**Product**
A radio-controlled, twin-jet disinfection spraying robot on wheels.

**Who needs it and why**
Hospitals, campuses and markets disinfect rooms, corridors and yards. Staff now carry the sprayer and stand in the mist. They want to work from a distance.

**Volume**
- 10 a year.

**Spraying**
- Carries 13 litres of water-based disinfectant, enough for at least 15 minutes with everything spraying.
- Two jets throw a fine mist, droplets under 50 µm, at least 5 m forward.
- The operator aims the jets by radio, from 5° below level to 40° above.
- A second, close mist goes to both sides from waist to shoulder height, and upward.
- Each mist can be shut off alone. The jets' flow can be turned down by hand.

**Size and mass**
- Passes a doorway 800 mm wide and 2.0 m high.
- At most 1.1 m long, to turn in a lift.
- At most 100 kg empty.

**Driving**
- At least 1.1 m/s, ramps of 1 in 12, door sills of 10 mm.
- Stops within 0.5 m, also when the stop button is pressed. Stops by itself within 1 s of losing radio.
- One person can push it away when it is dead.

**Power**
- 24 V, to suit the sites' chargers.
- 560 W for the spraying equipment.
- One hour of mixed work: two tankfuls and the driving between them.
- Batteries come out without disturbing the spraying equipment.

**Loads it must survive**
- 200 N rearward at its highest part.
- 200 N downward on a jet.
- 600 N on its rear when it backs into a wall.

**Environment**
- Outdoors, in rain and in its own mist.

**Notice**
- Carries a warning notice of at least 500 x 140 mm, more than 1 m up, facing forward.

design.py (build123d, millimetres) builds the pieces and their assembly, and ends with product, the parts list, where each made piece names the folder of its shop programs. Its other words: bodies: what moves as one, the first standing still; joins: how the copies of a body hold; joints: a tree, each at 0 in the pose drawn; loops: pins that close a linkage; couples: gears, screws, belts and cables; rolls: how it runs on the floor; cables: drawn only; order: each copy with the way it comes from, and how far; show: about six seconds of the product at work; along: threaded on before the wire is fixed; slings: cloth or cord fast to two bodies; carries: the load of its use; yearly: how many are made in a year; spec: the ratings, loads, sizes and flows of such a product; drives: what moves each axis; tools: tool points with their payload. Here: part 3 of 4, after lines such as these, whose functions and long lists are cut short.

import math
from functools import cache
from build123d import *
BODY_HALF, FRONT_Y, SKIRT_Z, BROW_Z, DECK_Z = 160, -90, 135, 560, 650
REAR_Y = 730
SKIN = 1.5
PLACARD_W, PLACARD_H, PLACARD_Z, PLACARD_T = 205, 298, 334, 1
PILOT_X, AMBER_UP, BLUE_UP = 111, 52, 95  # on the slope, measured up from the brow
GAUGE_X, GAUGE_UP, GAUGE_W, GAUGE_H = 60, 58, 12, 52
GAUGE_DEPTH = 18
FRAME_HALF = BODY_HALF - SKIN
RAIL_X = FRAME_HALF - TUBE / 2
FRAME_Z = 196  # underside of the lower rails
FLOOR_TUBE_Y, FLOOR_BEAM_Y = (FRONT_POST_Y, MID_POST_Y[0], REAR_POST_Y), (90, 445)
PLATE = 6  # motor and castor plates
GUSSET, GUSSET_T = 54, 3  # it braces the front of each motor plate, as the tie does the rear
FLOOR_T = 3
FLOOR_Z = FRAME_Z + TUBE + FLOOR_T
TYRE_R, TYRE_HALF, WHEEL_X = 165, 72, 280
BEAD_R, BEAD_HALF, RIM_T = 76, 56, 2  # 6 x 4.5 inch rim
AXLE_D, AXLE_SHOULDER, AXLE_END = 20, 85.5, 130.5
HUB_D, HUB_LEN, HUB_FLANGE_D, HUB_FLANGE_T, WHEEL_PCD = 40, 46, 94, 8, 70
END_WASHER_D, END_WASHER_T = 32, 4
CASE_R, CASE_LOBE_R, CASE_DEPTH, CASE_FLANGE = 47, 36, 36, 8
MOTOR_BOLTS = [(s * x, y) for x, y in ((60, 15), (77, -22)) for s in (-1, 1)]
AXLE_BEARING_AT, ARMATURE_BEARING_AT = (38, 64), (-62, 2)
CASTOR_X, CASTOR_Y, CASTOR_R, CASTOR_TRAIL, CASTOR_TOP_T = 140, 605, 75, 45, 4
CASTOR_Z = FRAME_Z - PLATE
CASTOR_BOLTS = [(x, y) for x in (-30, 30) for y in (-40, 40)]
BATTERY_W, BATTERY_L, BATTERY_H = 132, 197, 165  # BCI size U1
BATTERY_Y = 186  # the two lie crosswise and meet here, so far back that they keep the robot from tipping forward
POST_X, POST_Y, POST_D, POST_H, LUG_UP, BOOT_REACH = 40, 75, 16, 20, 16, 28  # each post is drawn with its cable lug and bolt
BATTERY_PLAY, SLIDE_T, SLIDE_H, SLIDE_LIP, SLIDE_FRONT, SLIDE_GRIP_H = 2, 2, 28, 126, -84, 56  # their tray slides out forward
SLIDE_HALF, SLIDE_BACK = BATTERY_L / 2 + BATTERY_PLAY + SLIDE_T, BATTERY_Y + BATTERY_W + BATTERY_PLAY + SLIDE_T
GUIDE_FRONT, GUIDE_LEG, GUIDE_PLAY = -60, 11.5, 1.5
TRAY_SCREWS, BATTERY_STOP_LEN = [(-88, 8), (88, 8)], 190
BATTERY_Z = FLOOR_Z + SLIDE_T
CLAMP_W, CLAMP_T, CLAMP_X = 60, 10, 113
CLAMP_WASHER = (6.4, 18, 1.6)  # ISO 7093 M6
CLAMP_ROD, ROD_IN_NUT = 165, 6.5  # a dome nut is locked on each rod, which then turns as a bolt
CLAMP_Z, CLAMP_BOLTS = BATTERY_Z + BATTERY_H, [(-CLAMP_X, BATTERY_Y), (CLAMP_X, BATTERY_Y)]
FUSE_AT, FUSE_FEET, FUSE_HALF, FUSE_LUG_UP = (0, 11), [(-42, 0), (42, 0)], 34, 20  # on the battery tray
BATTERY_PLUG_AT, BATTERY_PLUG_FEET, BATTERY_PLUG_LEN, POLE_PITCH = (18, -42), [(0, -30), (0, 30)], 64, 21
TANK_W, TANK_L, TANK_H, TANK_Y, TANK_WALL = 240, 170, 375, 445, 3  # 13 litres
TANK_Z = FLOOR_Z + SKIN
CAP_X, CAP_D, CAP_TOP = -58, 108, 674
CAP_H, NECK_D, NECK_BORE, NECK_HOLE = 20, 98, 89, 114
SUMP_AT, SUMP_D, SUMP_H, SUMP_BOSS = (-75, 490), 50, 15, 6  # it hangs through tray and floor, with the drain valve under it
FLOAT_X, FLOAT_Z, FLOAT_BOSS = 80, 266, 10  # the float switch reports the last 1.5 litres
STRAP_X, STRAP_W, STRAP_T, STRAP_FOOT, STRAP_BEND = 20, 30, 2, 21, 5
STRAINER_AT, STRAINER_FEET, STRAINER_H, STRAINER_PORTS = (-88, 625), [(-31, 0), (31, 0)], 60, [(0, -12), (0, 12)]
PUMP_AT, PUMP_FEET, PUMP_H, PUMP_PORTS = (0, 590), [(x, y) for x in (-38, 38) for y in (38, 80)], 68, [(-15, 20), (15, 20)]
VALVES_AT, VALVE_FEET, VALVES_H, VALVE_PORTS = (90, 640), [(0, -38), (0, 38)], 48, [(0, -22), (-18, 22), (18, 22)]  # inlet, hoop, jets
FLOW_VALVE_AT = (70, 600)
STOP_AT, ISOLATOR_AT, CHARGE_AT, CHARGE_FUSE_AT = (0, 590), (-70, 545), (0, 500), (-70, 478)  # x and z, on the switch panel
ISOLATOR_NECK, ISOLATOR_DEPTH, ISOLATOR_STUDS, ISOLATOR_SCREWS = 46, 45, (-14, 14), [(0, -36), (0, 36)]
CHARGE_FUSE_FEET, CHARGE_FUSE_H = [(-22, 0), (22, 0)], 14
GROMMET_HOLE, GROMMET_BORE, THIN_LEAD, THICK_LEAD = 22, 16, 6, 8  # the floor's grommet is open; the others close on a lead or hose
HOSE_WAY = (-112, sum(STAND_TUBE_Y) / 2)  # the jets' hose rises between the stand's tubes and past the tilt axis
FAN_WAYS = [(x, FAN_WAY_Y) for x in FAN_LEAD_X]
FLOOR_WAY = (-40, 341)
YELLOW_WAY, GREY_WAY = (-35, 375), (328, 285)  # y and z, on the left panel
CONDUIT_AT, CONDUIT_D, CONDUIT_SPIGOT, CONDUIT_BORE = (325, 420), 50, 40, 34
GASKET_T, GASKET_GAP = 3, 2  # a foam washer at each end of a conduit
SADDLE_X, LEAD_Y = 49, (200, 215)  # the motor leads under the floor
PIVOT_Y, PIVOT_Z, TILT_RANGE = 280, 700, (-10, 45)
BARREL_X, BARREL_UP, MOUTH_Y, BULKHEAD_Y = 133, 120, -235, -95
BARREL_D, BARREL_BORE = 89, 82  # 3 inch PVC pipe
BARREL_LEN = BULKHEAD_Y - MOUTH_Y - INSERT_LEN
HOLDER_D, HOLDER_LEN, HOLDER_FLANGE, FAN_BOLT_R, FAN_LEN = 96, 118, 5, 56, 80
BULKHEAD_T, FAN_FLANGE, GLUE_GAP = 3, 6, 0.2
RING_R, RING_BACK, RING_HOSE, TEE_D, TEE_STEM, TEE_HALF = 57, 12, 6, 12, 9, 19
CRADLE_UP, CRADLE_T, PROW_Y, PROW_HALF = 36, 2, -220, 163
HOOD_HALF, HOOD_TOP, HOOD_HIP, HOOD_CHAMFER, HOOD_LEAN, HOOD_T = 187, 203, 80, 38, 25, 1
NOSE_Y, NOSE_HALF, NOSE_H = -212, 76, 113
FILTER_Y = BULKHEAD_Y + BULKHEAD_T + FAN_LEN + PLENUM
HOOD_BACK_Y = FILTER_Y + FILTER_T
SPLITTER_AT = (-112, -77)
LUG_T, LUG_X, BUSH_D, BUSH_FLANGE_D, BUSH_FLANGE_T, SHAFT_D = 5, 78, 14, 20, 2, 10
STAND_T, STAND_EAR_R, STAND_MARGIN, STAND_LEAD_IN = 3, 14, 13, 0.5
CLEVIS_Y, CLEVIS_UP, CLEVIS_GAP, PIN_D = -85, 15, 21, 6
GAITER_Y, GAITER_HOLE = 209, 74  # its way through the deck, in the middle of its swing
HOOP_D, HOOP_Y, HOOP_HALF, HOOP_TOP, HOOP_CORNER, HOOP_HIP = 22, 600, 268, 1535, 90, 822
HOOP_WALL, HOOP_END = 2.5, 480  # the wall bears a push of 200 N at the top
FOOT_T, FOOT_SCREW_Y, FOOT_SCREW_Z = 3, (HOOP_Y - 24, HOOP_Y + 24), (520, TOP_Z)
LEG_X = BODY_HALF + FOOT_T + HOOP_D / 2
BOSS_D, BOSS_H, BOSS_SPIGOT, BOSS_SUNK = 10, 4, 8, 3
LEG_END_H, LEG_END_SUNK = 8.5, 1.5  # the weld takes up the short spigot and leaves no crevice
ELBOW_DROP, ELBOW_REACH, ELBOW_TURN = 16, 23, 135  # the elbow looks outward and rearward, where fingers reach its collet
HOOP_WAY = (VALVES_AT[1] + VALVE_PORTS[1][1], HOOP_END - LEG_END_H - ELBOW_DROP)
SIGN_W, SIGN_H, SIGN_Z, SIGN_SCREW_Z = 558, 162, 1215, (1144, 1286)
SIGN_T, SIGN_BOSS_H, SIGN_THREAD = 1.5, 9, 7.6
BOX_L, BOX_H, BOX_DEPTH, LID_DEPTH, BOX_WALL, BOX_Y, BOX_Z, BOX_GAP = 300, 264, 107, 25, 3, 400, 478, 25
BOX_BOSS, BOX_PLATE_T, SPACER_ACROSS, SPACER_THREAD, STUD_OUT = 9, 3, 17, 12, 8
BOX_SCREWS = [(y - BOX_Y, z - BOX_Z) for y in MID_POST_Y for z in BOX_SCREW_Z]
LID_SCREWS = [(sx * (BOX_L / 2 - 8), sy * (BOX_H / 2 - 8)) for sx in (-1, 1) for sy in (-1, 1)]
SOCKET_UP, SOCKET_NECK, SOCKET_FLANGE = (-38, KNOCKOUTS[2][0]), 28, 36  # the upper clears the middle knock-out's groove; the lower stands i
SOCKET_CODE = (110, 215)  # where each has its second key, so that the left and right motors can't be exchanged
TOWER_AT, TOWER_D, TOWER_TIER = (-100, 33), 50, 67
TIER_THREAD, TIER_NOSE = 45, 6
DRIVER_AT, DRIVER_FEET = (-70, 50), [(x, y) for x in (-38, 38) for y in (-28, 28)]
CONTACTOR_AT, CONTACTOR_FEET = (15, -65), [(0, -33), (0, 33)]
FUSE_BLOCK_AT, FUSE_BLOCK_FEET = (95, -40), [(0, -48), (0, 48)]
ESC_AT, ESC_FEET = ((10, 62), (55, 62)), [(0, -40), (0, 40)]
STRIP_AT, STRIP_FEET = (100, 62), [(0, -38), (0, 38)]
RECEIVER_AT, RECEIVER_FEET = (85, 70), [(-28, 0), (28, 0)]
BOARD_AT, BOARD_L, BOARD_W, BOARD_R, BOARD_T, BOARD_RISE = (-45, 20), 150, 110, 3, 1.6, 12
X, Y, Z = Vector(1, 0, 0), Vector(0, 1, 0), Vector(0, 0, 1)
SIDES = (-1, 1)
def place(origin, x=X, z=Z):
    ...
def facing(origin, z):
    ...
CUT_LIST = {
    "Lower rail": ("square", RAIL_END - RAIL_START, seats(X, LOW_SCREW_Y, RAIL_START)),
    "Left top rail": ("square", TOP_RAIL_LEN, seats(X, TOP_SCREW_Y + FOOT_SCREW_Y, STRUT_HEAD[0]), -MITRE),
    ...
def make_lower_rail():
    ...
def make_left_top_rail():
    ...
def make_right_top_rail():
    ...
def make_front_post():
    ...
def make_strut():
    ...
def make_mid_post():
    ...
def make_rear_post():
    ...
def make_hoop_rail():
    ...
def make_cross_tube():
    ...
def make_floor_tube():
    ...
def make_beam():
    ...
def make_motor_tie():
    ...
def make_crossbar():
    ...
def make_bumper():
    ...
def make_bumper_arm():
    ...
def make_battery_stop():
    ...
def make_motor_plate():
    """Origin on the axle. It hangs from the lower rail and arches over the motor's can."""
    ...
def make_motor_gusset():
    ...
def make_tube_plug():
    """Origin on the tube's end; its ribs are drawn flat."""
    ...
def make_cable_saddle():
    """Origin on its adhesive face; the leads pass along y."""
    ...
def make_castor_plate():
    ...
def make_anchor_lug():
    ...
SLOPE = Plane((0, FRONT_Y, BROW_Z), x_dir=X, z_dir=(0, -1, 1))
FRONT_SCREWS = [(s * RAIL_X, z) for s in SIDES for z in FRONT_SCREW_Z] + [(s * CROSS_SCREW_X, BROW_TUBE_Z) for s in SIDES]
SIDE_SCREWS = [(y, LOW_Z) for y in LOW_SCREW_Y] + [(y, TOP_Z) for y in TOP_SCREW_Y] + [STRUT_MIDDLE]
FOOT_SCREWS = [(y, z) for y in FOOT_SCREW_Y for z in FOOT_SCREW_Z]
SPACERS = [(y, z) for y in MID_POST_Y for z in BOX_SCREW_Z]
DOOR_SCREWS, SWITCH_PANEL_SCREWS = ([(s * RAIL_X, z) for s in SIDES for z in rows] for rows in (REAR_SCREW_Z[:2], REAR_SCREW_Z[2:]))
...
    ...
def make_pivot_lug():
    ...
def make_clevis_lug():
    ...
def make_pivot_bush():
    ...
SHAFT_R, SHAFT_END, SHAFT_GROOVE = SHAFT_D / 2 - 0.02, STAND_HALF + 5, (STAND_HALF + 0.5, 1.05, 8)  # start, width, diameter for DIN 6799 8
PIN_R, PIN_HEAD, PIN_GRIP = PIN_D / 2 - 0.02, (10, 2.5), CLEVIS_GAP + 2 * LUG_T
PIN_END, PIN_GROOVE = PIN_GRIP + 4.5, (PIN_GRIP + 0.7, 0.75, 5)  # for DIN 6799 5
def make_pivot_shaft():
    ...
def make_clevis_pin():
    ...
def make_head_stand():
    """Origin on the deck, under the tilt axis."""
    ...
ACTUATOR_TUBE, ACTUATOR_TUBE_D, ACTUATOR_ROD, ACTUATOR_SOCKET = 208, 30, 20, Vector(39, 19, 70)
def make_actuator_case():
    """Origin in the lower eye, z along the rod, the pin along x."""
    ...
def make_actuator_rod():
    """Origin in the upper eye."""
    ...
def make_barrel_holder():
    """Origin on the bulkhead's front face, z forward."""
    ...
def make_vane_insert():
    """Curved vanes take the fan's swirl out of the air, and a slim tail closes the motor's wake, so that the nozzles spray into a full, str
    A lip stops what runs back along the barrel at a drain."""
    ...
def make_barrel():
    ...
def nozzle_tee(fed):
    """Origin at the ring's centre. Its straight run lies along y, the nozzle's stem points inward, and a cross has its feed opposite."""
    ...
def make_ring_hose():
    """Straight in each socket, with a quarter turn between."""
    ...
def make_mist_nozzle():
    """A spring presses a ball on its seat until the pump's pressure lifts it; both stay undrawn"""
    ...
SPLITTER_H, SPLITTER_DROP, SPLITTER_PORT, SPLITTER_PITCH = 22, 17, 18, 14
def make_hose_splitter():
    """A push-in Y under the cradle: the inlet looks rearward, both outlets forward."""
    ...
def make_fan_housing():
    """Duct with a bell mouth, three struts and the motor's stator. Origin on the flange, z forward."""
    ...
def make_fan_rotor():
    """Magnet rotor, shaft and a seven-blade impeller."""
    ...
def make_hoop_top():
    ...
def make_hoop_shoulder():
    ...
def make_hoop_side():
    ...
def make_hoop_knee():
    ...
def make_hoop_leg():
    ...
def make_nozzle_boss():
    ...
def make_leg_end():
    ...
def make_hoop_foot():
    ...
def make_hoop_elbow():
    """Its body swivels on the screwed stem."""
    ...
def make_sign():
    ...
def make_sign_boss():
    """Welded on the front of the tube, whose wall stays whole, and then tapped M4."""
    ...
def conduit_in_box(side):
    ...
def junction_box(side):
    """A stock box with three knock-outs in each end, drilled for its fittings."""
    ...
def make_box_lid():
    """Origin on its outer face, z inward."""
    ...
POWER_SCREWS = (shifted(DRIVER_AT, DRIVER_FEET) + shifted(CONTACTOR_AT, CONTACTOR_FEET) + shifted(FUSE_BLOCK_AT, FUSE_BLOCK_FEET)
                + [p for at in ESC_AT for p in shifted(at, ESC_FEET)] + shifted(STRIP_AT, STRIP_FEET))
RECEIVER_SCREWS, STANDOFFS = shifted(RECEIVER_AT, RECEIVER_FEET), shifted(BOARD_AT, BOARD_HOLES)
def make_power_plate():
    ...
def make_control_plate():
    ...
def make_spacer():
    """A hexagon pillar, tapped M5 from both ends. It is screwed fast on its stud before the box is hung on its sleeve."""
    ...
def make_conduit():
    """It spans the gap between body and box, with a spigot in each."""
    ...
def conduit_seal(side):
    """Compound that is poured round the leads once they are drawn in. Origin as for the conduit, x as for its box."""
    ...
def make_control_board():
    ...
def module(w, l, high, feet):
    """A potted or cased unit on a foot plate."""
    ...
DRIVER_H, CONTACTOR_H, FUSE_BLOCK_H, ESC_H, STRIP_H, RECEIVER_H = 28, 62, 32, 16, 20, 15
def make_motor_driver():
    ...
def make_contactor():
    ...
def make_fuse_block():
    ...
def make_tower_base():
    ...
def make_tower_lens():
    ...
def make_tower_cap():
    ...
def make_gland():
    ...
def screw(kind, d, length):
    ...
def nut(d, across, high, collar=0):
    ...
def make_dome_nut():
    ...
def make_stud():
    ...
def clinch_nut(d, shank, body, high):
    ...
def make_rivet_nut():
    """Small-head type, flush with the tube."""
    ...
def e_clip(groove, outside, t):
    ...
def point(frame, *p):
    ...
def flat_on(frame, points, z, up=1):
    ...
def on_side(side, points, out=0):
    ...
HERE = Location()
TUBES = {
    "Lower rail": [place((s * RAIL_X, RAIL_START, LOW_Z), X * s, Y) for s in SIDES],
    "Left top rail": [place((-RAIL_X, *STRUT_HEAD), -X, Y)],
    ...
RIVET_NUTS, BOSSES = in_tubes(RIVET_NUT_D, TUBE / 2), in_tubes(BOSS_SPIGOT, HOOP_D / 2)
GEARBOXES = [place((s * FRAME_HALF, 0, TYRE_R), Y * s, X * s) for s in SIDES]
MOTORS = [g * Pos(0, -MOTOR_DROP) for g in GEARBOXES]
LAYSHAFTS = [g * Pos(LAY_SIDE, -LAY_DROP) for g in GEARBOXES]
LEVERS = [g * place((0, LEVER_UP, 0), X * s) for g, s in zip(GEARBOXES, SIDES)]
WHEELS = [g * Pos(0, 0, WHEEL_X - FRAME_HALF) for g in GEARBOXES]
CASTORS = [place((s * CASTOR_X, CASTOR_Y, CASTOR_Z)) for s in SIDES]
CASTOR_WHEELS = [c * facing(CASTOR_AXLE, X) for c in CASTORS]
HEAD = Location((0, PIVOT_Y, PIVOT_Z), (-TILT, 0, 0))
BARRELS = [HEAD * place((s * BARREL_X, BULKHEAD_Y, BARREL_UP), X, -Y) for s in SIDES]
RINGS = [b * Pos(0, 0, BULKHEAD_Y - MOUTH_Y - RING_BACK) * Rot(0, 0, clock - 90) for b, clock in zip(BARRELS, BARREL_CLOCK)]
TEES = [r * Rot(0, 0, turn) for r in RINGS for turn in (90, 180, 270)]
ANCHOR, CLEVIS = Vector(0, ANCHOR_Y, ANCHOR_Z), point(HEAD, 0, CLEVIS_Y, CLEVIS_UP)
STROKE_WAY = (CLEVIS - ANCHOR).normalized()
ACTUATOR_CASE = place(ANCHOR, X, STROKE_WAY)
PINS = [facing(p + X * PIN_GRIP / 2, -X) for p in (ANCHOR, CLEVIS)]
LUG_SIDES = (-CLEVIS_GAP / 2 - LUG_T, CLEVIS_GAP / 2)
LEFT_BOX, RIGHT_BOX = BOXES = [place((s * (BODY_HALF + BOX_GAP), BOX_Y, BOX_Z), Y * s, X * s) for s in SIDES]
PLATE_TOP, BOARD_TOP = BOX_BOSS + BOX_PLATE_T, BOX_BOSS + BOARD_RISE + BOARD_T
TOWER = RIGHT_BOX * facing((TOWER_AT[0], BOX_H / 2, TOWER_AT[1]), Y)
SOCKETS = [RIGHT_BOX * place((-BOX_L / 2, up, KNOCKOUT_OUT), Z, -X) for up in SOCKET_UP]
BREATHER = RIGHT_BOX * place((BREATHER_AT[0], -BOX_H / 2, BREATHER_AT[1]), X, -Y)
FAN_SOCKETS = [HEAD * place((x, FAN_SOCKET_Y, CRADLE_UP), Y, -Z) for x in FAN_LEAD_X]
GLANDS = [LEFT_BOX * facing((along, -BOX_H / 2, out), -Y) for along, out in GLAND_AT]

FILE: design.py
ON_SLOPE = Location(SLOPE)
PILOTS = [ON_SLOPE * Pos(PILOT_X, up) for up in (BLUE_UP, AMBER_UP)]
GAUGE = ON_SLOPE * Pos(GAUGE_X, GAUGE_UP)
STOP, ISOLATOR, CHARGE = (place((x, REAR_Y, z), X, Y) for x, z in (STOP_AT, ISOLATOR_AT, CHARGE_AT))
FLOW_VALVE, FLOAT = Pos(*FLOW_VALVE_AT, DECK_Z), facing((FLOAT_X, TANK_BACK + FLOAT_BOSS, FLOAT_Z), Y)
STRAINER, PUMP, VALVES = (Pos(*at, FLOOR_Z) for at in (STRAINER_AT, PUMP_AT, VALVES_AT))
BATTERIES = [place((0, BATTERY_Y + s * BATTERY_W / 2, BATTERY_Z), Y * s) for s in SIDES]
MAIN_FUSE, BATTERY_PLUG = Pos(*FUSE_AT, BATTERY_Z), Pos(*BATTERY_PLUG_AT, BATTERY_Z)
CHARGE_FUSE = place((CHARGE_FUSE_AT[0], REAR_Y - SKIN, CHARGE_FUSE_AT[1]), X, -Y)
POSTS = [point(b, POST_X, s * POST_Y, BATTERY_H) for b in BATTERIES for s in SIDES]  # plus and minus of the front battery, then of the rear one
DROPS = [point(MAIN_FUSE, -FUSE_HALF - 28, 0, BATTERY_H), point(BATTERY_PLUG, POLES[1].X + 26, POLES[1].Y, BATTERY_H)]  # where plus and minus go down in front
BOOTS = [place(post, toward - post) for post, toward in zip(POSTS, (DROPS[0], POSTS[2], POSTS[1], DROPS[1]))]
BOOTS += [ISOLATOR * place((x, 0, -ISOLATOR_DEPTH), toward, -Z) for x, toward in zip(ISOLATOR_STUDS, (Y, X))]
SIGN_BOSSES = [place((s * HOOP_HALF, HOOP_Y - HOOP_D / 2, z), X, -Y) for s in SIDES for z in SIGN_SCREW_Z]
LEG_ENDS = [place((s * LEG_X, HOOP_Y, HOOP_END), X, -Z) for s in SIDES]
ELBOW = place((-LEG_X, HOOP_Y, HOOP_END - LEG_END_H), X.rotate(Axis.Z, ELBOW_TURN), -Z)
DRAINS = [place((*SUMP_AT, TANK_Z - SUMP_H - SUMP_BOSS), -X, -Z), LEG_ENDS[1] * Pos(0, 0, LEG_END_H)]  # the second flushes and empties the hoop
DRAIN_HANDLES = [at * place((0, 0, DRAIN_STEM), Y, X) for at in DRAINS]


def behind(frame, t):
    return frame * place((0, 0, -t), z=-Z)


PLACES = {
    **TUBES,
    "Rivet nut": [at for _, at in RIVET_NUTS],
    "Motor bolt": [at for g in GEARBOXES for at in flat_on(g, MOTOR_BOLTS, CASE_FLANGE)],
    "Motor nut": [at for g in GEARBOXES for at in flat_on(g, MOTOR_BOLTS, -PLATE, -1)],
    "Axle bolt": [g * Pos(0, 0, AXLE_SHOULDER + HUB_LEN + END_WASHER_T) for g in GEARBOXES],
    "Wheel bolt": [at for w in WHEELS for at in flat_on(w, WHEEL_BOLTS, RIM_T)],
    "Castor bolt": [at for c in CASTORS for at in flat_on(c, CASTOR_BOLTS, PLATE)],
    "Castor nut": [at for c in CASTORS for at in flat_on(c, CASTOR_BOLTS, -CASTOR_TOP_T, -1)],
    "Floor nut": flat_on(HERE, FLOOR_NUTS, FLOOR_Z - FLOOR_T, -1),
    "Tray nut": flat_on(HERE, TRAY_SCREWS, FLOOR_Z - FLOOR_T, -1),
    "Tray screw": flat_on(HERE, TRAY_SCREWS, BATTERY_Z),
    "Clamp nut": flat_on(HERE, CLAMP_BOLTS, FLOOR_Z + SLIDE_H, -1),
    "Clamp washer": flat_on(HERE, CLAMP_BOLTS, CLAMP_Z + CLAMP_T),
    "Clamp rod": flat_on(HERE, CLAMP_BOLTS, CLAMP_Z + CLAMP_T + CLAMP_WASHER[2] + ROD_IN_NUT),
    "Dome nut": flat_on(HERE, CLAMP_BOLTS, CLAMP_Z + CLAMP_T + CLAMP_WASHER[2]),
    "Fuse stud": flat_on(HERE, TRAY_STUDS, FLOOR_Z) + flat_on(CHARGE_FUSE, CHARGE_FUSE_FEET, -SKIN),
    "Fuse nut": flat_on(HERE, TRAY_STUDS, BATTERY_Z + FOOT_H) + flat_on(CHARGE_FUSE, CHARGE_FUSE_FEET, FOOT_H),
    "Terminal boot": BOOTS,
    "Battery pad": [place(Vector(0, BATTERY_Y, BATTERY_Z + 14) - inward * (half + BATTERY_PLAY), Z.cross(inward), inward)
                    for inward, half in ((Y, BATTERY_W), (-Y, BATTERY_W), (X, BATTERY_L / 2), (-X, BATTERY_L / 2))],
    "Isolator screw": flat_on(ISOLATOR, ISOLATOR_SCREWS, 0),
    "Isolator nut": flat_on(ISOLATOR, ISOLATOR_SCREWS, -SKIN - FOOT_H, -1),
    "Pump plug": [PUMP * Pos(PUMP_SOCKET + Z * SOCKET_H)],
    "Lead plug": [VALVES * Pos(VALVES_SOCKET + Z * SOCKET_H), ACTUATOR_CASE * facing(ACTUATOR_SOCKET + Y * SOCKET_H, Y)],
    "Signal plug": [FLOAT * Pos(0, 0, FLOAT_HEX + SOCKET_H), behind(GAUGE, GAUGE_DEPTH + SOCKET_H)],
    "Tube plug": [place((s * CUT_LIST[name][1] / 2, *list(TUBES[name][0].position)[1:]), Y, X * s) for name in ("Crossbar", "Bumper") for s in SIDES],
    "Cable saddle": [*[Pos(s * SADDLE_X, FLOOR_BEAM_Y[0], FRAME_Z) for s in SIDES], place((RAIL_X, sum(LEAD_Y) / 2, FRAME_Z), Y)],
    "Floor screw": flat_on(HERE, FLOOR_SCREWS, FLOOR_Z),
    "Mounting screw": flat_on(HERE, UNIT_SCREWS, FLOOR_Z + FOOT_H),
    "Strap screw": flat_on(HERE, STRAP_SCREWS, FLOOR_Z + STRAP_T),
    "Front screw": [facing((x, FRONT_Y, z), -Y) for x, z in FRONT_SCREWS],
    "Side screw": [at for s in SIDES for at in on_side(s, SIDE_SCREWS)],
    "Rear screw": [facing((x, REAR_Y, z), Y) for x, z in DOOR_SCREWS + SWITCH_PANEL_SCREWS],
    "Deck screw": flat_on(HERE, DECK_SCREWS, DECK_Z),
    "Stand screw": flat_on(HERE, STAND_SCREWS, DECK_Z + STAND_T),
    "Hoop screw": [at for s in SIDES for at in on_side(s, FOOT_SCREWS, FOOT_T)],
    "Grommet": on_side(-1, (YELLOW_WAY, GREY_WAY)) + flat_on(HERE, [HOSE_WAY], DECK_Z),
    "Lead grommet": on_side(-1, [HOOP_WAY]) + flat_on(HERE, FAN_WAYS, DECK_Z),
    "Panel nut": ([behind(at, SKIN) for at in (*PILOTS, STOP, CHARGE)] + [FLOW_VALVE] + [behind(at, BOX_WALL) for at in (TOWER, BREATHER)]
                  + [behind(at, CRADLE_T) for at in FAN_SOCKETS]),
    "Socket nut": [behind(at, BOX_WALL) for at in SOCKETS],
    "Gland": GLANDS,
    "Gland nut": [behind(at, BOX_WALL) for at in GLANDS],
    "Fan screw": [at for b in BARRELS for at in flat_on(b, FAN_BOLTS, HOLDER_FLANGE)],
    "Fan nut": [at for b in BARRELS for at in flat_on(b, FAN_BOLTS, -BULKHEAD_T - FAN_FLANGE, -1)],
    "Cradle nut": [HEAD * facing(at - out * CRADLE_T, -out) for at, out in HOOD_SCREWS] + flat_on(HEAD, [SPLITTER_AT], CRADLE_TOP),
    "Hood screw": [HEAD * facing(at + out * HOOD_T, out) for at, out in HOOD_SCREWS],
    "Splitter screw": flat_on(HEAD, [SPLITTER_AT], CRADLE_UP - SPLITTER_H, -1),
    "Nozzle boss": [at for _, at in BOSSES],
    "Hoop nozzle": [at * Pos(0, 0, BOSS_H) for _, at in BOSSES],
    "Ring nozzle": [t * facing((BARREL_BORE / 2, 0, 0), -X) for t in RINGS + TEES],
    "Sign boss": SIGN_BOSSES,
    "Sign screw": [boss * Pos(0, 0, SIGN_BOSS_H + SIGN_T) for boss in SIGN_BOSSES],
    "Spacer": [at for s in SIDES for at in on_side(s, SPACERS)],
    "Spacer stud": [at for s in SIDES for at in on_side(s, SPACERS, STUD_OUT)],
    "Conduit": [at for s in SIDES for at in on_side(s, [CONDUIT_AT])],
    "Conduit gasket": [at for s in SIDES for out, toward in ((GASKET_GAP, -1), (BOX_GAP - GASKET_GAP, 1)) for at in flat_on(on_side(s, [CONDUIT_AT])[0], [(0, 0)], out, toward)],

    "Plate nut": flat_on(LEFT_BOX, RECEIVER_SCREWS, BOX_BOSS, -1) + flat_on(RIGHT_BOX, POWER_SCREWS, BOX_BOSS, -1),
    "Box screw": [at for b in BOXES for at in flat_on(b, BOX_SCREWS, PLATE_TOP)],
    "Lid screw": [at for b in BOXES for at in flat_on(b, LID_SCREWS, BOX_DEPTH + LID_DEPTH - 3)],
    "Power screw": flat_on(RIGHT_BOX, POWER_SCREWS, PLATE_TOP + FOOT_H),
    "Receiver screw": flat_on(LEFT_BOX, RECEIVER_SCREWS, PLATE_TOP + FOOT_H),
    "Standoff": flat_on(LEFT_BOX, STANDOFFS, BOX_BOSS),
    "Board screw": flat_on(LEFT_BOX, STANDOFFS, BOARD_TOP),
}


def all_of(name, piece):
    return [at * piece for at in PLACES[name]]


def each(places, piece):
    return [at * piece for at in places]


if __name__ == "__main__":
    m4_short, m4, m5, m5_long = screw("button", 4, 8), screw("button", 4, 10), screw("button", 5, 12), screw("button", 5, 16)
    m4_nut, m4_clinch, m6_clinch = nut(4, 7, 3.2, 1.8), clinch_nut(4, CLINCH_M4_HOLE, 7.9, 2), clinch_nut(6, CLINCH_M6_HOLE, 11, 4)
    nozzle, lens, pilot = make_mist_nozzle(), make_tower_lens(), make_pilot_lamp()
    axle_bearings = [g * Pos(0, 0, z) for g in GEARBOXES for z in AXLE_BEARING_AT]
    armature_bearings = [m * Pos(0, 0, z) for m in MOTORS for z in ARMATURE_BEARING_AT]
    assembly = Compound(children=[
        *all_of("Lower rail", make_lower_rail()),  # Lower rail
        *all_of("Left top rail", make_left_top_rail()),  # Left top rail
        *all_of("Right top rail", make_right_top_rail()),  # Right top rail
        *all_of("Front post", make_front_post()),  # Front post
        *all_of("Strut", make_strut()),  # Strut
        *all_of("Mid post", make_mid_post()),  # Mid post
        *all_of("Rear post", make_rear_post()),  # Rear post
        *all_of("Hoop rail", make_hoop_rail()),  # Hoop rail
        *all_of("Cross tube", make_cross_tube()),  # Cross tube
        *all_of("Floor tube", make_floor_tube()),  # Floor tube
        *all_of("Beam", make_beam()),  # Beam
        *all_of("Motor tie", make_motor_tie()),  # Motor tie
        *all_of("Crossbar", make_crossbar()),  # Crossbar
        *all_of("Bumper", make_bumper()),  # Bumper
        *all_of("Bumper arm", make_bumper_arm()),  # Bumper arm
        *each([place((x, 0, TYRE_R), Y, X) for x in (-FRAME_HALF, FRAME_HALF - PLATE)], make_motor_plate()),  # Motor plate
        *each([place((s * (FRAME_HALF - PLATE), FRONT_Y + SKIN + 0.5 + GUSSET_T * (s > 0), FRAME_Z), X * -s, Y * -s) for s in SIDES], make_motor_gusset()),  # Motor gusset
        Location((0, CASTOR_Y, CASTOR_Z)) * make_castor_plate(),  # Castor plate-1
        *each([place(ANCHOR + X * x, -Z, X) for x in LUG_SIDES], make_anchor_lug()),  # Anchor lug
        *all_of("Rivet nut", make_rivet_nut()),  # Rivet nut
        *all_of("Tube plug", make_tube_plug()),  # Tube plug
        *all_of("Cable saddle", make_cable_saddle()),  # Cable saddle

        *each(GEARBOXES, make_gear_case()),  # Gear case
        *each(GEARBOXES, make_gear_cover()),  # Gear cover
        *each(LEVERS, make_freewheel_lever()),  # Freewheel lever
        *each(LEVERS, make_freewheel_knob()),  # Freewheel knob
        *each(MOTORS, make_motor_stator()),  # Motor stator
        *each(MOTORS, make_motor_armature()),  # Motor armature
        *each(MOTORS, make_motor_end_bell()),  # Motor end bell
        *each(MOTORS, make_motor_brake()),  # Motor brake
        *each(MOTORS, make_motor_encoder()),  # Motor encoder
        *each(armature_bearings, ring(8, 12.5, 7)),  # Armature bearing inner ring
        *each(armature_bearings, ring(12.55, 22, 7)),  # Armature bearing outer ring
        *each(LAYSHAFTS, make_layshaft()),  # Layshaft
        *each(GEARBOXES, make_axle()),  # Axle
        *each(axle_bearings, ring(AXLE_D, 27, 12)),  # Axle bearing inner ring
        *each(axle_bearings, ring(27.05, 42, 12)),  # Axle bearing outer ring
        *each([g * Pos(0, 0, AXLE_BEARING_AT[1] + 13) for g in GEARBOXES], make_lip_seal()),  # Lip seal
        *all_of("Motor bolt", screw("cap", 6, 25)),  # Motor bolt
        *all_of("Motor nut", nut(6, 10, 5.2, 1.8)),  # Motor nut
        *each(GEARBOXES, make_key()),  # Key
        *each([g * Pos(0, 0, AXLE_SHOULDER) for g in GEARBOXES], make_hub()),  # Hub
        *each([g * Pos(0, 0, AXLE_SHOULDER + HUB_LEN) for g in GEARBOXES], make_end_washer()),  # End washer
        *all_of("Axle bolt", screw("hex", 8, 20)),  # Axle bolt
        *each(WHEELS, make_rim()),  # Rim
        *each(WHEELS, make_tyre()),  # Tyre
        *all_of("Wheel bolt", screw("hex", 8, 16)),  # Wheel bolt
        *each(CASTORS, make_castor_top()),  # Castor top
        *each(CASTORS, make_castor_fork()),  # Castor fork
        *each(CASTOR_WHEELS, make_castor_wheel()),  # Castor wheel
        *all_of("Castor bolt", screw("hex", 8, 20)),  # Castor bolt
        *all_of("Castor nut", nut(8, 13, 6.8, 2.4)),  # Castor nut

        Location((0, 0, FLOOR_Z - FLOOR_T)) * make_floor(),  # Floor-1
        Location((0, TANK_Y, FLOOR_Z)) * make_tank_tray(),  # Tank tray-1
        *all_of("Floor nut", m4_clinch),  # Floor nut
        *each([place((s * GUIDE_X, (GUIDE_FRONT + SLIDE_BACK) / 2, FLOOR_Z), X * s) for s in SIDES], make_tray_guide()),  # Tray guide
        *all_of("Tray nut", m6_clinch),  # Tray nut
        *all_of("Floor screw", m5),  # Floor screw
        Location((*FLOOR_WAY, FLOOR_Z)) * grommet(FLOOR_T, GROMMET_BORE),  # Floor grommet-1
        Location((0, 0, FLOOR_Z)) * make_battery_tray(),  # Battery tray-1
        *all_of("Battery stop", make_battery_stop()),  # Battery stop
        *all_of("Battery pad", make_battery_pad()),  # Battery pad
        *all_of("Tray screw", screw("cap", 6, 12)),  # Tray screw
        *each(BATTERIES, make_battery()),  # Battery
        *all_of("Terminal boot", make_terminal_boot()),  # Terminal boot
        Location((0, BATTERY_Y, CLAMP_Z)) * make_battery_clamp(),  # Battery clamp-1
        *all_of("Clamp nut", m6_clinch),  # Clamp nut
        *all_of("Clamp washer", ring(*CLAMP_WASHER)),  # Clamp washer
        *all_of("Clamp rod", screw("rod", 6, CLAMP_ROD)),  # Clamp rod
        *all_of("Dome nut", make_dome_nut()),  # Dome nut
        *all_of("Fuse stud", make_stud()),  # Fuse stud
        MAIN_FUSE * make_main_fuse(),  # Main fuse-1
        BATTERY_PLUG * make_battery_socket(),  # Battery socket-1
        BATTERY_PLUG * make_battery_plug(),  # Battery plug-1
        CHARGE_FUSE * module(30, 18, CHARGE_FUSE_H, CHARGE_FUSE_FEET),  # Charge fuse-1
        *all_of("Fuse nut", m4_nut),  # Fuse nut
        STRAINER * make_strainer(),  # Strainer-1
        STRAINER * facing((0, BOWL_Y, BOWL_UP), Y) * make_strainer_bowl(),  # Strainer bowl-1
        PUMP * make_pump(),  # Pump-1
        VALVES * make_valve_block(),  # Solenoid valves-1
        *all_of("Mounting screw", m4),  # Mounting screw
        *all_of("Pump plug", lead_plug(12)),  # Pump plug
        *all_of("Lead plug", lead_plug(12)),  # Lead plug
        *all_of("Signal plug", lead_plug(8)),  # Signal plug
        Location((0, TANK_Y, TANK_Z)) * make_tank(),  # Tank-1
        FLOAT * make_float_switch(),  # Float switch-1
        *each(DRAINS, make_drain_valve()),  # Drain valve
        *each(DRAIN_HANDLES, make_drain_handle()),  # Drain handle
        Location((CAP_X, TANK_Y, CAP_TOP)) * make_filler_cap(),  # Filler cap-1
        Location((STRAP_X, TANK_Y, FLOOR_Z)) * make_tank_strap(),  # Tank strap-1
        Location((STRAP_X, TANK_Y, FLOOR_Z + STRAP_TOP)) * make_strap_pad(),  # Strap pad-1
        *all_of("Strap screw", m4_short),  # Strap screw

        HERE * make_front_panel(),  # Front panel-1
        place((0, FRONT_Y, PLACARD_Z), X, -Y) * make_placard(),  # Placard-1
        PILOTS[0] * pilot,  # Blue pilot lamp-1
        PILOTS[1] * pilot,  # Amber pilot lamp-1
        GAUGE * make_gauge(),  # Battery gauge-1
        *all_of("Front screw", m5),  # Front screw
        place((-BODY_HALF, 0, 0), Y, X) * make_left_panel(),  # Left panel-1
        place((FRAME_HALF, 0, 0), Y, X) * make_right_panel(),  # Right panel-1
        *all_of("Side screw", m5),  # Side screw
        place((0, REAR_Y, 0), X, -Y) * make_rear_panel(),  # Rear panel-1
        place((0, REAR_Y, 0), X, -Y) * make_switch_panel(),  # Switch panel-1
        STOP * make_stop_body(),  # Stop switch-1
        STOP * make_stop_button(),  # Emergency stop button-1
        STOP * make_contact_block(),  # Contact block-1
        ISOLATOR * make_isolator(),  # Isolator switch-1
        ISOLATOR * make_isolator_key(),  # Isolator key-1
        *all_of("Isolator screw", m5_long),  # Isolator screw
        *all_of("Isolator nut", nut(5, 8, 4.7, 1.5)),  # Isolator nut
        CHARGE * make_charge_socket(),  # Charge socket-1
        *all_of("Rear screw", m5),  # Rear screw
        Location((0, 0, DECK_Z - SKIN)) * make_deck(),  # Deck-1
        place((0, SEAL_AT.X, DECK_Z - SKIN + SEAL_AT.Y), X, SLOPE.z_dir) * make_deck_seal(),  # Deck seal-1
        Location((0, GAITER_Y, DECK_Z)) * make_rod_gaiter(),  # Rod gaiter-1
        Location((CAP_X, TANK_Y, DECK_Z)) * grommet(SKIN, NECK_D - 1, NECK_HOLE),  # Neck grommet-1
        FLOW_VALVE * make_flow_valve(),  # Flow valve-1
        FLOW_VALVE * make_flow_knob(),  # Flow knob-1
        *all_of("Deck screw", m5),  # Deck screw
        *all_of("Grommet", grommet(SKIN, THIN_LEAD)),  # Grommet
        *all_of("Lead grommet", grommet(SKIN, THICK_LEAD)),  # Lead grommet
        *all_of("Panel nut", nut(22, 26, 5)),  # Panel nut

        ACTUATOR_CASE * make_actuator_case(),  # Actuator case-1
        place(CLEVIS, X, STROKE_WAY) * make_actuator_rod(),  # Actuator rod-1
        *each(PINS, make_clevis_pin()),  # Clevis pin
        *each([place(p - X * (PIN_GROOVE[0] - PIN_GRIP / 2), -Y, -X) for p in (ANCHOR, CLEVIS)], e_clip(PIN_GROOVE[2], 11, 0.7)),  # Pin clip
        Location((0, PIVOT_Y, DECK_Z)) * make_head_stand(),  # Head stand-1
        *all_of("Stand screw", m5_long),  # Stand screw
        facing(HEAD.position, X) * make_pivot_shaft(),  # Pivot shaft-1
        *each([place(HEAD.position + X * s * SHAFT_GROOVE[0], -Y, X * s) for s in SIDES], e_clip(SHAFT_GROOVE[2], 16, 1)),  # Shaft clip
        HEAD * make_cradle(),  # Cradle-1
        *each([HEAD * place((x, 0, 0), Y, X) for x in (-LUG_X - LUG_T, LUG_X)], make_pivot_lug()),  # Pivot lug
        *each([HEAD * facing((s * (LUG_X + LUG_T + BUSH_FLANGE_T), 0, 0), X * -s) for s in SIDES], make_pivot_bush()),  # Pivot bush
        *each([HEAD * place((x, CLEVIS_Y, CLEVIS_UP), Y, X) for x in LUG_SIDES], make_clevis_lug()),  # Clevis lug
        HEAD * make_prow_rail(),  # Prow rail-1
        HEAD * make_guard_rail(),  # Guard rail-1
        HEAD * place((0, BULKHEAD_Y + BULKHEAD_T, 0), X, -Y) * make_bulkhead(),  # Bulkhead-1
        *each([HEAD * place((x, 0, 0), Y, X) for x in (-NOSE_HALF, NOSE_HALF - CRADLE_T)], make_head_web()),  # Head web
        *all_of("Cradle nut", m4_clinch),  # Cradle nut
        HEAD * Pos(0, 0, CRADLE_TOP) * make_nose(),  # Nose-1
        HEAD * Pos(0, 0, CRADLE_TOP + NOSE_H) * make_nose_cap(),  # Nose cap-1
        HEAD * make_hood(),  # Hood-1
        HEAD * place((0, HOOD_BACK_Y + HOOD_T, 0), X, -Y) * make_intake_grille(),  # Intake grille-1
        HEAD * place((0, HOOD_BACK_Y, 0), X, -Y) * make_air_filter(),  # Air filter-1
        HEAD * place((0, FILTER_Y, 0), X, -Y) * make_filter_screen(),  # Filter screen-1
        *all_of("Hood screw", m4_short),  # Hood screw
        *each([b * Pos(0, 0, -BULKHEAD_T) for b in BARRELS], make_fan_housing()),  # Fan housing
        *each([b * Pos(0, 0, -BULKHEAD_T) for b in BARRELS], make_fan_rotor()),  # Fan rotor
        *each(BARRELS, make_barrel_holder()),  # Barrel holder
        *all_of("Fan screw", screw("button", 4, 20)),  # Fan screw
        *all_of("Fan nut", m4_nut),  # Fan nut
        *each(BARRELS, make_vane_insert()),  # Vane insert
        *each([r * Pos(0, 0, RING_BACK - BARREL_LEN) for r in RINGS], make_barrel()),  # Barrel
        *each(RINGS, nozzle_tee(True)),  # Feed cross
        *each(TEES, nozzle_tee(False)),  # Nozzle tee
        *each([r * Rot(0, 0, turn) for r in RINGS for turn in (0, 90, 180, 270)], make_ring_hose()),  # Ring hose
        *all_of("Ring nozzle", nozzle),  # Ring nozzle
        HEAD * Pos(*SPLITTER_AT, CRADLE_UP) * make_hose_splitter(),  # Hose splitter-1
        *all_of("Splitter screw", screw("cap", 4, 30)),  # Splitter screw
        *each(FAN_SOCKETS, make_fan_socket()),  # Fan socket
        *each(FAN_SOCKETS, make_fan_plug()),  # Fan plug

        *all_of("Hoop top", make_hoop_top()),  # Hoop top
        *all_of("Hoop shoulder", make_hoop_shoulder()),  # Hoop shoulder
        *all_of("Hoop side", make_hoop_side()),  # Hoop side
        *all_of("Hoop knee", make_hoop_knee()),  # Hoop knee
        *all_of("Hoop leg", make_hoop_leg()),  # Hoop leg
        *all_of("Nozzle boss", make_nozzle_boss()),  # Nozzle boss
        *all_of("Hoop nozzle", nozzle),  # Hoop nozzle
        *each(LEG_ENDS, make_leg_end()),  # Leg end
        ELBOW * make_hoop_elbow(),  # Hoop elbow-1
        *each([place((s * BODY_HALF, HOOP_Y, 0), Y * s, X * s) for s in SIDES], make_hoop_foot()),  # Hoop foot
        *all_of("Hoop screw", m5_long),  # Hoop screw
        *all_of("Sign boss", make_sign_boss()),  # Sign boss
        place((0, HOOP_Y - HOOP_D / 2 - SIGN_BOSS_H, SIGN_Z), X, -Y) * make_sign(),  # Sign-1
        *all_of("Sign screw", m4_short),  # Sign screw

        *all_of("Spacer", make_spacer()),  # Spacer
        *all_of("Spacer stud", screw("set", 5, 20)),  # Spacer stud
        *all_of("Conduit", make_conduit()),  # Conduit
        *all_of("Conduit gasket", ring(CONDUIT_SPIGOT, CONDUIT_D, GASKET_T)),  # Conduit gasket
        LEFT_BOX * Pos(*conduit_in_box(-1), -BOX_GAP) * conduit_seal(-1),  # Left conduit seal-1
        RIGHT_BOX * Pos(*conduit_in_box(1), -BOX_GAP) * conduit_seal(1),  # Right conduit seal-1
        LEFT_BOX * junction_box(-1),  # Control box-1
        RIGHT_BOX * junction_box(1),  # Power box-1
        LEFT_BOX * Pos(0, 0, BOX_BOSS) * make_control_plate(),  # Control plate-1
        RIGHT_BOX * Pos(0, 0, BOX_BOSS) * make_power_plate(),  # Power plate-1
        *all_of("Plate nut", m4_clinch),  # Plate nut
        *all_of("Box screw", screw("cap", 5, 12)),  # Box screw
        *all_of("Standoff", ring(3, STANDOFF_HOLE, BOARD_RISE)),  # Standoff
        LEFT_BOX * Pos(*BOARD_AT, BOARD_TOP - BOARD_T) * make_control_board(),  # Control board-1
        *all_of("Board screw", screw("pan", 3, 8)),  # Board screw
        LEFT_BOX * Pos(*RECEIVER_AT, PLATE_TOP) * module(44, 26, RECEIVER_H, RECEIVER_FEET),  # Radio receiver-1
        *all_of("Receiver screw", m4),  # Receiver screw
        *all_of("Gland", make_gland()),  # Gland
        *all_of("Gland nut", nut(16, 20, 4.5)),  # Gland nut
        RIGHT_BOX * Pos(*DRIVER_AT, PLATE_TOP) * make_motor_driver(),  # Motor driver-1
        RIGHT_BOX * Pos(*CONTACTOR_AT, PLATE_TOP) * make_contactor(),  # Contactor-1
        RIGHT_BOX * Pos(*FUSE_BLOCK_AT, PLATE_TOP) * make_fuse_block(),  # Fuse block-1
        *each(flat_on(RIGHT_BOX, ESC_AT, PLATE_TOP), module(30, 66, ESC_H, ESC_FEET)),  # Fan controller
        RIGHT_BOX * Pos(*STRIP_AT, PLATE_TOP) * module(22, 62, STRIP_H, STRIP_FEET),  # Terminal strip-1
        *all_of("Power screw", m4),  # Power screw
        SOCKETS[0] * motor_socket(SOCKET_CODE[0]),  # Left motor socket-1
        SOCKETS[0] * motor_plug(SOCKET_CODE[0]),  # Left motor plug-1
        SOCKETS[1] * motor_socket(SOCKET_CODE[1]),  # Right motor socket-1
        SOCKETS[1] * motor_plug(SOCKET_CODE[1]),  # Right motor plug-1
        *all_of("Socket nut", nut(SOCKET_NECK, 34, 5)),  # Socket nut
        BREATHER * make_breather(),  # Breather-1
        TOWER * make_tower_base(),  # Tower base-1
        TOWER * Pos(0, 0, TOWER_TIER) * lens,  # Green tower lamp-1
        TOWER * Pos(0, 0, 2 * TOWER_TIER) * lens,  # Red tower lamp-1
        TOWER * Pos(0, 0, 3 * TOWER_TIER) * make_tower_cap(),  # Tower cap-1
        *each([b * place((0, 0, BOX_DEPTH + LID_DEPTH), z=-Z) for b in BOXES], make_box_lid()),  # Box lid
        *all_of("Lid screw", screw("pan", 4, 30)),  # Lid screw
    ])


# ======================================================================== Pieces

def made(material, finish, *names):
    return {name: {"folder": name.lower().replace(" ", "_"), "material": material, "finish": finish} for name in names}


def bought(what, finish=None, material=None, grams=None, threads=None, **more):
    return {k: v for k, v in {"bought": what, "finish": finish, "material": material, "grams": grams, "threads": threads, **more}.items() if v}


def thread(male, d, pitch, z0, z1, at=((0, 0),)):
    return [{"male": male, "d": d, "pitch": pitch, "from": [x, y, z0], "to": [x, y, z1]} for x, y in at]


def thread_along(male, d, pitch, start, toward, length):
    return [{"male": male, "d": d, "pitch": pitch, "from": list(Vector(start)), "to": list(Vector(start) + toward * length)}]


def standard(what, *names):
    return {name: {"bought": what, "finish": "stainless steel"} for name in names}


TUBE_ALLOY, SHEET_ALLOY, STAINLESS = "aluminium 6063-T6", "aluminium 5052-H32", "stainless steel 304"
BLUE, GREY, BLACK, RED = "#0a9fdf plastic", "#c3cbe0 plastic", "black plastic", "#e0261f plastic"
GEARMOTOR = "wheelchair gear motor 24 V 250 W 3000 rpm, four poles, spur gearbox 40:1, freewheel lever, brake 1.2 N m, encoder 500 counts"
ACTUATOR = "linear actuator 24 V 30 W 500 N, 230 between eyes plus 75 stroke, self-locking lead screw, limit switches and potentiometer"
FAN = "ducted fan 80 mm with brushless motor 24 V 250 W"
WHEEL, CASTOR = "turf wheel 13 x 6.50-6, pneumatic", "swivel castor 150 x 40, 120 kg"
TOWER_NAME, STOP_NAME = "signal tower 50 mm with red and green LEDs, 24 V 2 W", "emergency stop button 22 mm, latching"
TANK_NAME, BOX_NAME = "HDPE tank 13 L with sump, pick-up tube and 8 mm push-in outlet", "ABS junction box 300 x 264 x 132, IP65"
ISOLATOR_NAME, BATTERY_PLUG_NAME = "battery isolator switch 100 A, flange mounted, M8 studs", "battery plug and socket, 2 poles, 120 A, keyed"
STRAINER_NAME, FAN_PLUG_NAME = "bowl strainer, 100 mesh, with self-closing valve and 8 mm push-in ports", "angled round plug and socket, 3 poles, 20 A, IP67"
SOCKET_NAME, FLOW_NAME = "round plug and socket M28, 2 poles, 30 A, IP67", "needle valve, 30 to 300 mL/min, 6 mm push-in ports"
DRAIN_NAME = "ball valve DN6, M10 x 1 with O-ring"
NECK = thread(True, 22, 1.5, 0, -12)
TIER_FOOT, TIER_MOUTH = thread(True, TIER_THREAD, 1.5, 0, -TIER_NOSE), thread(False, TIER_THREAD, 1.5, TOWER_TIER, TOWER_TIER - TIER_NOSE - 2)
NOZZLE = bought("anti-drip mist nozzle M5 with O-ring and 2 bar check valve, 0.35 mm, 48 mL/min at 6 bar", "stainless steel", STAINLESS, 3, thread(True, 5, 0.8, 0, -5))
TEE_THREAD = [{"male": False, "d": 5, "pitch": 0.8, "from": [BARREL_BORE / 2, 0, 0], "to": [BARREL_BORE / 2 + 7, 0, 0]}]

PIECES = {
    **made(TUBE_ALLOY, "aluminium", *[name for name, cut in CUT_LIST.items() if cut[0] == "square"]),
    **made("aluminium 6061-T6", "aluminium", "Motor plate", "Motor gusset", "Castor plate", "Anchor lug", "Spacer"),
    **made(SHEET_ALLOY, "aluminium", "Floor", "Battery tray", "Tray guide", "Tank tray", "Tank strap", "Front panel", "Left panel", "Right panel", "Rear panel", "Switch panel", "Deck",
           "Control plate", "Power plate"),
    **made(STAINLESS, "stainless steel", *[name for name, cut in CUT_LIST.items() if cut[0] == "round"], "Nozzle boss", "Leg end", "Hoop foot", "Sign boss", "Head stand", "Cradle",
           "Pivot lug", "Clevis lug", "Prow rail", "Guard rail", "Bulkhead", "Head web", "Nose", "Nose cap", "Hood", "Intake grille", "Filter screen"),
    **made("stainless steel 303", "stainless steel", "Pivot shaft", "Clevis pin"),
    **made("steel C45", "zinc steel", "Hub", "End washer"),
    **made("acetal (POM)", BLACK, "Pivot bush", "Battery clamp"),
    **made("PVC", BLACK, "Conduit"),
    **made("PA12", BLACK, "Barrel holder"),
    **made("PA12", BLUE, "Vane insert"),
    **made("PVC", BLUE, "Barrel"),
    **made("foam", "dark grey foam", "Air filter"),
    **made(SHEET_ALLOY, "white paint", "Sign"),
    **made(SHEET_ALLOY, "#6a4256 paint", "Placard"),
    **made("FR4", "green", "Control board"),

    "Gear case": bought(GEARMOTOR, "aluminium", "aluminium A380", 450),
    "Gear cover": bought(GEARMOTOR, "aluminium", "aluminium A380", 320),
    "Freewheel lever": bought(GEARMOTOR, "zinc steel", "mild steel S235", 85),
    "Freewheel knob": bought(GEARMOTOR, RED, "PA6", 10),
    "Motor stator": bought(GEARMOTOR, "black paint", "mild steel S235", 880),
    "Motor armature": bought(GEARMOTOR, "copper", "mild steel S235", 1100),
    "Motor end bell": bought(GEARMOTOR, "aluminium", "aluminium A380", 200),
    "Motor brake": bought(GEARMOTOR, "blackened steel", "mild steel S235", 370),
    "Motor encoder": bought(GEARMOTOR, BLACK, "PA6", 20),
    "Layshaft": bought(GEARMOTOR, "steel", "case-hardening steel 16MnCr5", 180),
    "Axle": bought(GEARMOTOR, "steel", "alloy steel 42CrMo4", 700, thread(False, 8, 1.25, AXLE_END, AXLE_END - 22)),
    **{f"{shaft} bearing {which} ring": bought(GEARMOTOR, "steel", "bearing steel 100Cr6") for shaft in ("Armature", "Axle") for which in ("inner", "outer")},
    "Lip seal": bought(GEARMOTOR, "black rubber", "rubber NBR", 10),
    "Key": bought("parallel key DIN 6885 A 6 x 6 x 32", "steel", "steel C45"),
    "Rim": bought(WHEEL, "black paint", "steel DC01", 1150),
    "Tyre": bought(WHEEL, "black rubber", "rubber NR", 2300),
    "Castor top": bought(CASTOR, "zinc steel", "steel DC01", 480),
    "Castor fork": bought(CASTOR, "zinc steel", "steel DC01", 400),
    "Castor wheel": bought(CASTOR, "grey rubber", "PP", 620),
    "Battery": bought("sealed lead-acid battery 12 V 35 Ah, size U1, with hand grips", "dark grey plastic", "ABS", 11000),
    "Clamp washer": bought("large washer ISO 7093 M6", "stainless steel", STAINLESS, 3),
    "Terminal boot": bought("insulating terminal boot for 16 mm2 cable", "black rubber", "rubber EPDM", 6),
    "Main fuse": bought("covered fuse holder with 100 A strip fuse", BLACK, "PA6", 90),
    "Battery socket": bought(BATTERY_PLUG_NAME, RED, "PC", 100),
    "Battery plug": bought(BATTERY_PLUG_NAME, RED, "PC", 85),
    "Charge fuse": bought("covered fuse holder with 10 A blade fuse", BLACK, "PA6", 20),
    "Strap pad": bought("self-adhesive EPDM foam strip 30 x 10", "black foam", "foam", 6),
    "Battery pad": bought("self-adhesive EPDM foam strip 18 x 3", "black foam", "foam", 2),
    "Deck seal": bought("self-adhesive EPDM foam strip 9 x 3", "black foam", "foam", 2),
    **{f"{hand} conduit seal": bought("soft polyurethane potting compound, 20 mL", "grey rubber", "TPU", 20) for hand in ("Left", "Right")},
    "Conduit gasket": bought("EPDM foam washer 40 x 50 x 3", "black foam", "foam", 1),
    "Tube plug": bought("ribbed plug for 25 x 25 x 2 tube", "light grey plastic", "LDPE", 4),
    "Cable saddle": bought("self-adhesive cable saddle 29 x 21", BLACK, "PA6", 5),
    "Pump": bought("diaphragm pump 24 V 60 W, 3 L/min, IP65, with bypass valve set to 6 bar and 8 mm push-in ports", BLACK, "PP", 900, thread_along(True, 12, 1, PUMP_SOCKET + Z * SOCKET_H, -Z, SOCKET_H)),
    "Solenoid valves": bought("block of two solenoid valves 24 V 5 W, normally closed, IP65, push-in ports of 8, 8 and 6 mm", BLACK, "PP", 380,
                              thread_along(True, 12, 1, VALVES_SOCKET + Z * SOCKET_H, -Z, SOCKET_H)),
    "Pump plug": bought("round plug M12, T-coded, 12 A, IP67", BLACK, "PA6", 14, thread(False, 12, 1, -8, 2)),

    "Lead plug": bought("round plug M12, A-coded, 5 poles, 4 A, IP67", BLACK, "PA6", 14, thread(False, 12, 1, -8, 2)),
    "Signal plug": bought("round plug M8, 3 poles, IP67", BLACK, "PA6", 6, thread(False, 8, 1, -8, 2)),
    "Tank": bought(TANK_NAME, "white plastic", "HDPE", 1250, thread(True, NECK_D, 4, NECK_TOP, NECK_TOP + 3 - CAP_H, [(CAP_X, 0)])
                   + thread(False, 10, 1, -SUMP_H - SUMP_BOSS, TANK_WALL - SUMP_H, [SUMP_IN_TANK])
                   + thread_along(False, 16, 1.5, (FLOAT_X, TANK_L / 2 + FLOAT_BOSS, FLOAT_Z - TANK_Z), -Y, FLOAT_BOSS + TANK_WALL)),
    "Filler cap": bought("vented tank cap, 98 mm", RED, "HDPE", 55, thread(False, NECK_D, 4, -CAP_H, -3)),
    "Float switch": bought("float switch M16 x 1.5 with O-ring, reed contact 0.5 A", "white plastic", "PP", 18, thread(True, 16, 1.5, 0, -12) + thread(True, 8, 1, FLOAT_HEX + SOCKET_H, FLOAT_HEX)),
    "Strainer": bought(STRAINER_NAME, BLACK, "PP", 110),
    "Strainer bowl": bought(STRAINER_NAME, "clear", "PA6", 25),
    "Flow valve": bought(FLOW_NAME, "stainless steel", "stainless steel 316", 110, thread(True, 22, 1.5, 6, -SKIN)),
    "Flow knob": bought(FLOW_NAME, "#f2682a plastic", "ABS", 5),
    "Drain valve": bought(DRAIN_NAME, "stainless steel", "stainless steel 316", 55, thread(True, 10, 1, 0, -8)),
    "Drain handle": bought(DRAIN_NAME, RED, "PA6", 4),
    "Blue pilot lamp": bought("pilot lamp 22 mm with blue LED, 24 V 0.5 W", "#1546c8 plastic", "PC", 18, NECK),
    "Amber pilot lamp": bought("pilot lamp 22 mm with amber LED, 24 V 0.5 W", "#f8b83c plastic", "PC", 18, NECK),
    "Battery gauge": bought("battery gauge with LED bar, 24 V 0.3 W, snap-in", BLACK, "ABS", 14, thread(True, 8, 1, -GAUGE_DEPTH - SOCKET_H, -GAUGE_DEPTH)),
    "Stop switch": bought(STOP_NAME, "yellow plastic", "PA6", 40, NECK),
    "Emergency stop button": bought(STOP_NAME, RED, "PA6", 15),
    "Contact block": bought("clip-on contact block for a 22 mm stop switch, normally closed, 10 A", BLACK, "PA6", 25),
    "Isolator switch": bought(ISOLATOR_NAME, BLACK, "PA6", 190),
    "Isolator key": bought(ISOLATOR_NAME, RED, "PA6", 10),
    "Charge socket": bought("charge socket 24 V 8 A, with cap", BLACK, "PA6", 30, NECK),
    "Actuator case": bought(ACTUATOR, "aluminium", "aluminium 6063-T6", 880, thread_along(True, 12, 1, ACTUATOR_SOCKET + Y * SOCKET_H, -Y, SOCKET_H - 1)),
    "Rod gaiter": bought("conical rubber bellows 74 x 30", "black rubber", "rubber EPDM", 18),
    "Actuator rod": bought(ACTUATOR, "stainless steel", STAINLESS, 200),
    "Fan housing": bought(FAN, BLACK, "PA6-GF30", 230),
    "Fan rotor": bought(FAN, BLACK, "PA6-GF30", 90),
    "Fan socket": bought(FAN_PLUG_NAME, BLACK, "PA6", 14, NECK),
    "Fan plug": bought(FAN_PLUG_NAME, BLACK, "PA6", 18),
    "Feed cross": bought("push-in nozzle cross, 6 mm", "nickel", "brass CW617N", 30, TEE_THREAD),
    "Nozzle tee": bought("push-in nozzle tee, 6 mm", "nickel", "brass CW617N", 24, TEE_THREAD),
    "Ring hose": bought("polyurethane hose 6 x 4", BLACK, "TPU", 2, flexible=True),
    "Ring nozzle": NOZZLE,
    "Hoop nozzle": NOZZLE,
    "Hose splitter": bought("push-in Y fitting, 6 mm", "#27408f plastic", "acetal (POM)", 14),
    "Hoop elbow": bought("push-in swivel elbow M10 x 1 with O-ring, 8 mm", BLACK, "acetal (POM)", 14, thread(True, 10, 1, 0, -8)),
    "Control box": bought(BOX_NAME + ", drilled for glands", GREY, "ABS", 650, thread(False, 4, 0.7, BOX_DEPTH, BOX_DEPTH - 12, LID_SCREWS)),
    "Power box": bought(BOX_NAME + ", drilled for sockets", GREY, "ABS", 650, thread(False, 4, 0.7, BOX_DEPTH, BOX_DEPTH - 12, LID_SCREWS)),
    "Box lid": bought("lid of " + BOX_NAME, GREY, "ABS", 330),
    "Radio receiver": bought("radio receiver 2.4 GHz, 6 channels, 5 V", BLACK, "ABS", 18),
    "Motor driver": bought("dual motor driver 24 V 2 x 32 A", "blue paint", "aluminium 6063-T6", 130),
    "Contactor": bought("contactor 100 A, coil 24 V 4 W", BLACK, "PA6-GF30", 380),
    "Fuse block": bought("fuse block with negative bar: one 50 A breaker, two 20 A fuses", BLACK, "PA6", 190),
    "Fan controller": bought("brushless speed controller 24 V 40 A", RED, "ABS", 60),
    "Terminal strip": bought("terminal strip, 10 ways, with 7.5 A fuse", "white plastic", "PA6", 45),
    **{f"{hand} motor socket": bought(f"{SOCKET_NAME}, key {code}", "nickel", "zinc", 45, thread(True, SOCKET_NECK, 1.5, 0, -12)) for hand, code in zip(("Left", "Right"), SOCKET_CODE)},
    **{f"{hand} motor plug": bought(f"{SOCKET_NAME}, key {code}", "nickel", "zinc", 55) for hand, code in zip(("Left", "Right"), SOCKET_CODE)},
    "Breather": bought("membrane breather with splash hood, M22 x 1.5, IP65", BLACK, "PA6", 35, NECK),
    "Tower base": bought(TOWER_NAME, "#ecebe4 plastic", "ABS", 80, NECK + TIER_MOUTH),
    "Green tower lamp": bought(TOWER_NAME, "#17b85c plastic", "PC", 45, TIER_FOOT + TIER_MOUTH),
    "Red tower lamp": bought(TOWER_NAME, "#e02c38 plastic", "PC", 45, TIER_FOOT + TIER_MOUTH),
    "Tower cap": bought(TOWER_NAME, "#ecebe4 plastic", "ABS", 12, TIER_FOOT),
    "Rivet nut": bought("small-head rivet nut M5, knurled", "zinc steel", "cold-heading steel C10C", 2, thread(False, 5, 0.8, 0, -12)),
    "Panel nut": bought("panel nut M22 x 1.5", BLACK, "PA6", 2, thread(False, 22, 1.5, 0, 5)),
    "Socket nut": bought("panel nut M28 x 1.5", "nickel", "brass CW617N", 12, thread(False, SOCKET_NECK, 1.5, 0, 5)),
    "Gland nut": bought("lock nut M16 x 1.5", BLACK, "PA6", 1, thread(False, 16, 1.5, 0, 4.5)),
    "Gland": bought("GLAND M16", BLACK),
    "Grommet": bought("rubber sealing grommet 22 x 6 x 1.5", "black rubber", "rubber EPDM", 3),
    "Lead grommet": bought("rubber sealing grommet 22 x 8 x 1.5", "black rubber", "rubber EPDM", 3),
    "Neck grommet": bought("rubber filler neck grommet 114 x 97 x 1.5", "black rubber", "rubber EPDM", 22),
    "Floor grommet": bought("rubber grommet 22 x 16 x 3", "black rubber", "rubber EPDM", 2),
    # Liquid thread lock cracks ABS, so screws beside plastics are bought with a dry nylon patch.
    **standard("ISO7380 M4x10 with nylon patch", "Mounting screw", "Receiver screw", "Power screw"),
    **standard("ISO7380 M4x8 with thread lock", "Strap screw", "Hood screw", "Sign screw"),
    **standard("ISO7380 M5x12 with thread lock", "Floor screw", "Front screw", "Side screw", "Rear screw", "Deck screw"),
    **standard("ISO7380 M5x16 with thread lock", "Stand screw", "Hoop screw"),
    **standard("ISO7380 M4x20", "Fan screw"),
    **standard("ISO4762 M4x30 with nylon patch", "Splitter screw"),
    **standard("ISO4762 M5x12 with nylon patch", "Box screw"),
    **standard("ISO4026 M5x20 with nylon patch", "Spacer stud"),
    **standard("ISO4762 M6x12 with nylon patch", "Tray screw"),
    **standard("ISO7380 M5x16", "Isolator screw"),
    **standard("ISO4762 M6x25", "Motor bolt"),
    **standard(f"ROD M6x{CLAMP_ROD} with nylon patch", "Clamp rod"),
    **standard("DIN1587 M6 with thread lock", "Dome nut"),  # set on its rod for good, and cured on the bench
    **standard("STUD M4x12", "Fuse stud"),
    **standard("ISO4017 M8x20 with thread lock", "Axle bolt", "Castor bolt"),
    **standard("ISO4017 M8x16 with thread lock", "Wheel bolt"),
    **standard("ISO7045 M3x8 with nylon patch", "Board screw"),
    **standard("ISO7045 M4x30", "Lid screw"),
    **standard("ISO10511 M4", "Fan nut", "Fuse nut"),
    **standard("ISO7040 M5", "Isolator nut"),
    **standard("ISO7040 M6", "Motor nut"),
    **standard("ISO7040 M8", "Castor nut"),
    **standard("CLINCH M4", "Floor nut", "Cradle nut", "Plate nut"),  # the cradle's are the hardened kind for stainless sheet
    **standard("CLINCH M6", "Clamp nut", "Tray nut"),
    **standard("STANDOFF M3x12", "Standoff"),
    **standard("DIN6799 5", "Pin clip"),
    **standard("DIN6799 8", "Shaft clip"),
}


# ======================================================================== Joins

def copies(name, *numbers):
    return [f"{name}-{k}" for k in numbers or range(1, len(PLACES[name]) + 1)]


def one(k, *names):
    return [f"{name}-{k}" for name in names]


def pair(k, name):
    return copies(name, 2 * k - 1, 2 * k)


def several(k, name, count):
    return copies(name, *range((k - 1) * count + 1, k * count + 1))


def join(how, first, others):
    return [[first, other, how] for other in others]


BOTH = (1, 2)
TOP_RAILS = {1: "Left top rail-1", 2: "Right top rail-1"}
HOOP_CHAIN = ("Hoop leg", "Hoop knee", "Hoop side", "Hoop shoulder")


def ring_fittings(k):
    return [f"Feed cross-{k}", *several(k, "Nozzle tee", 3)]
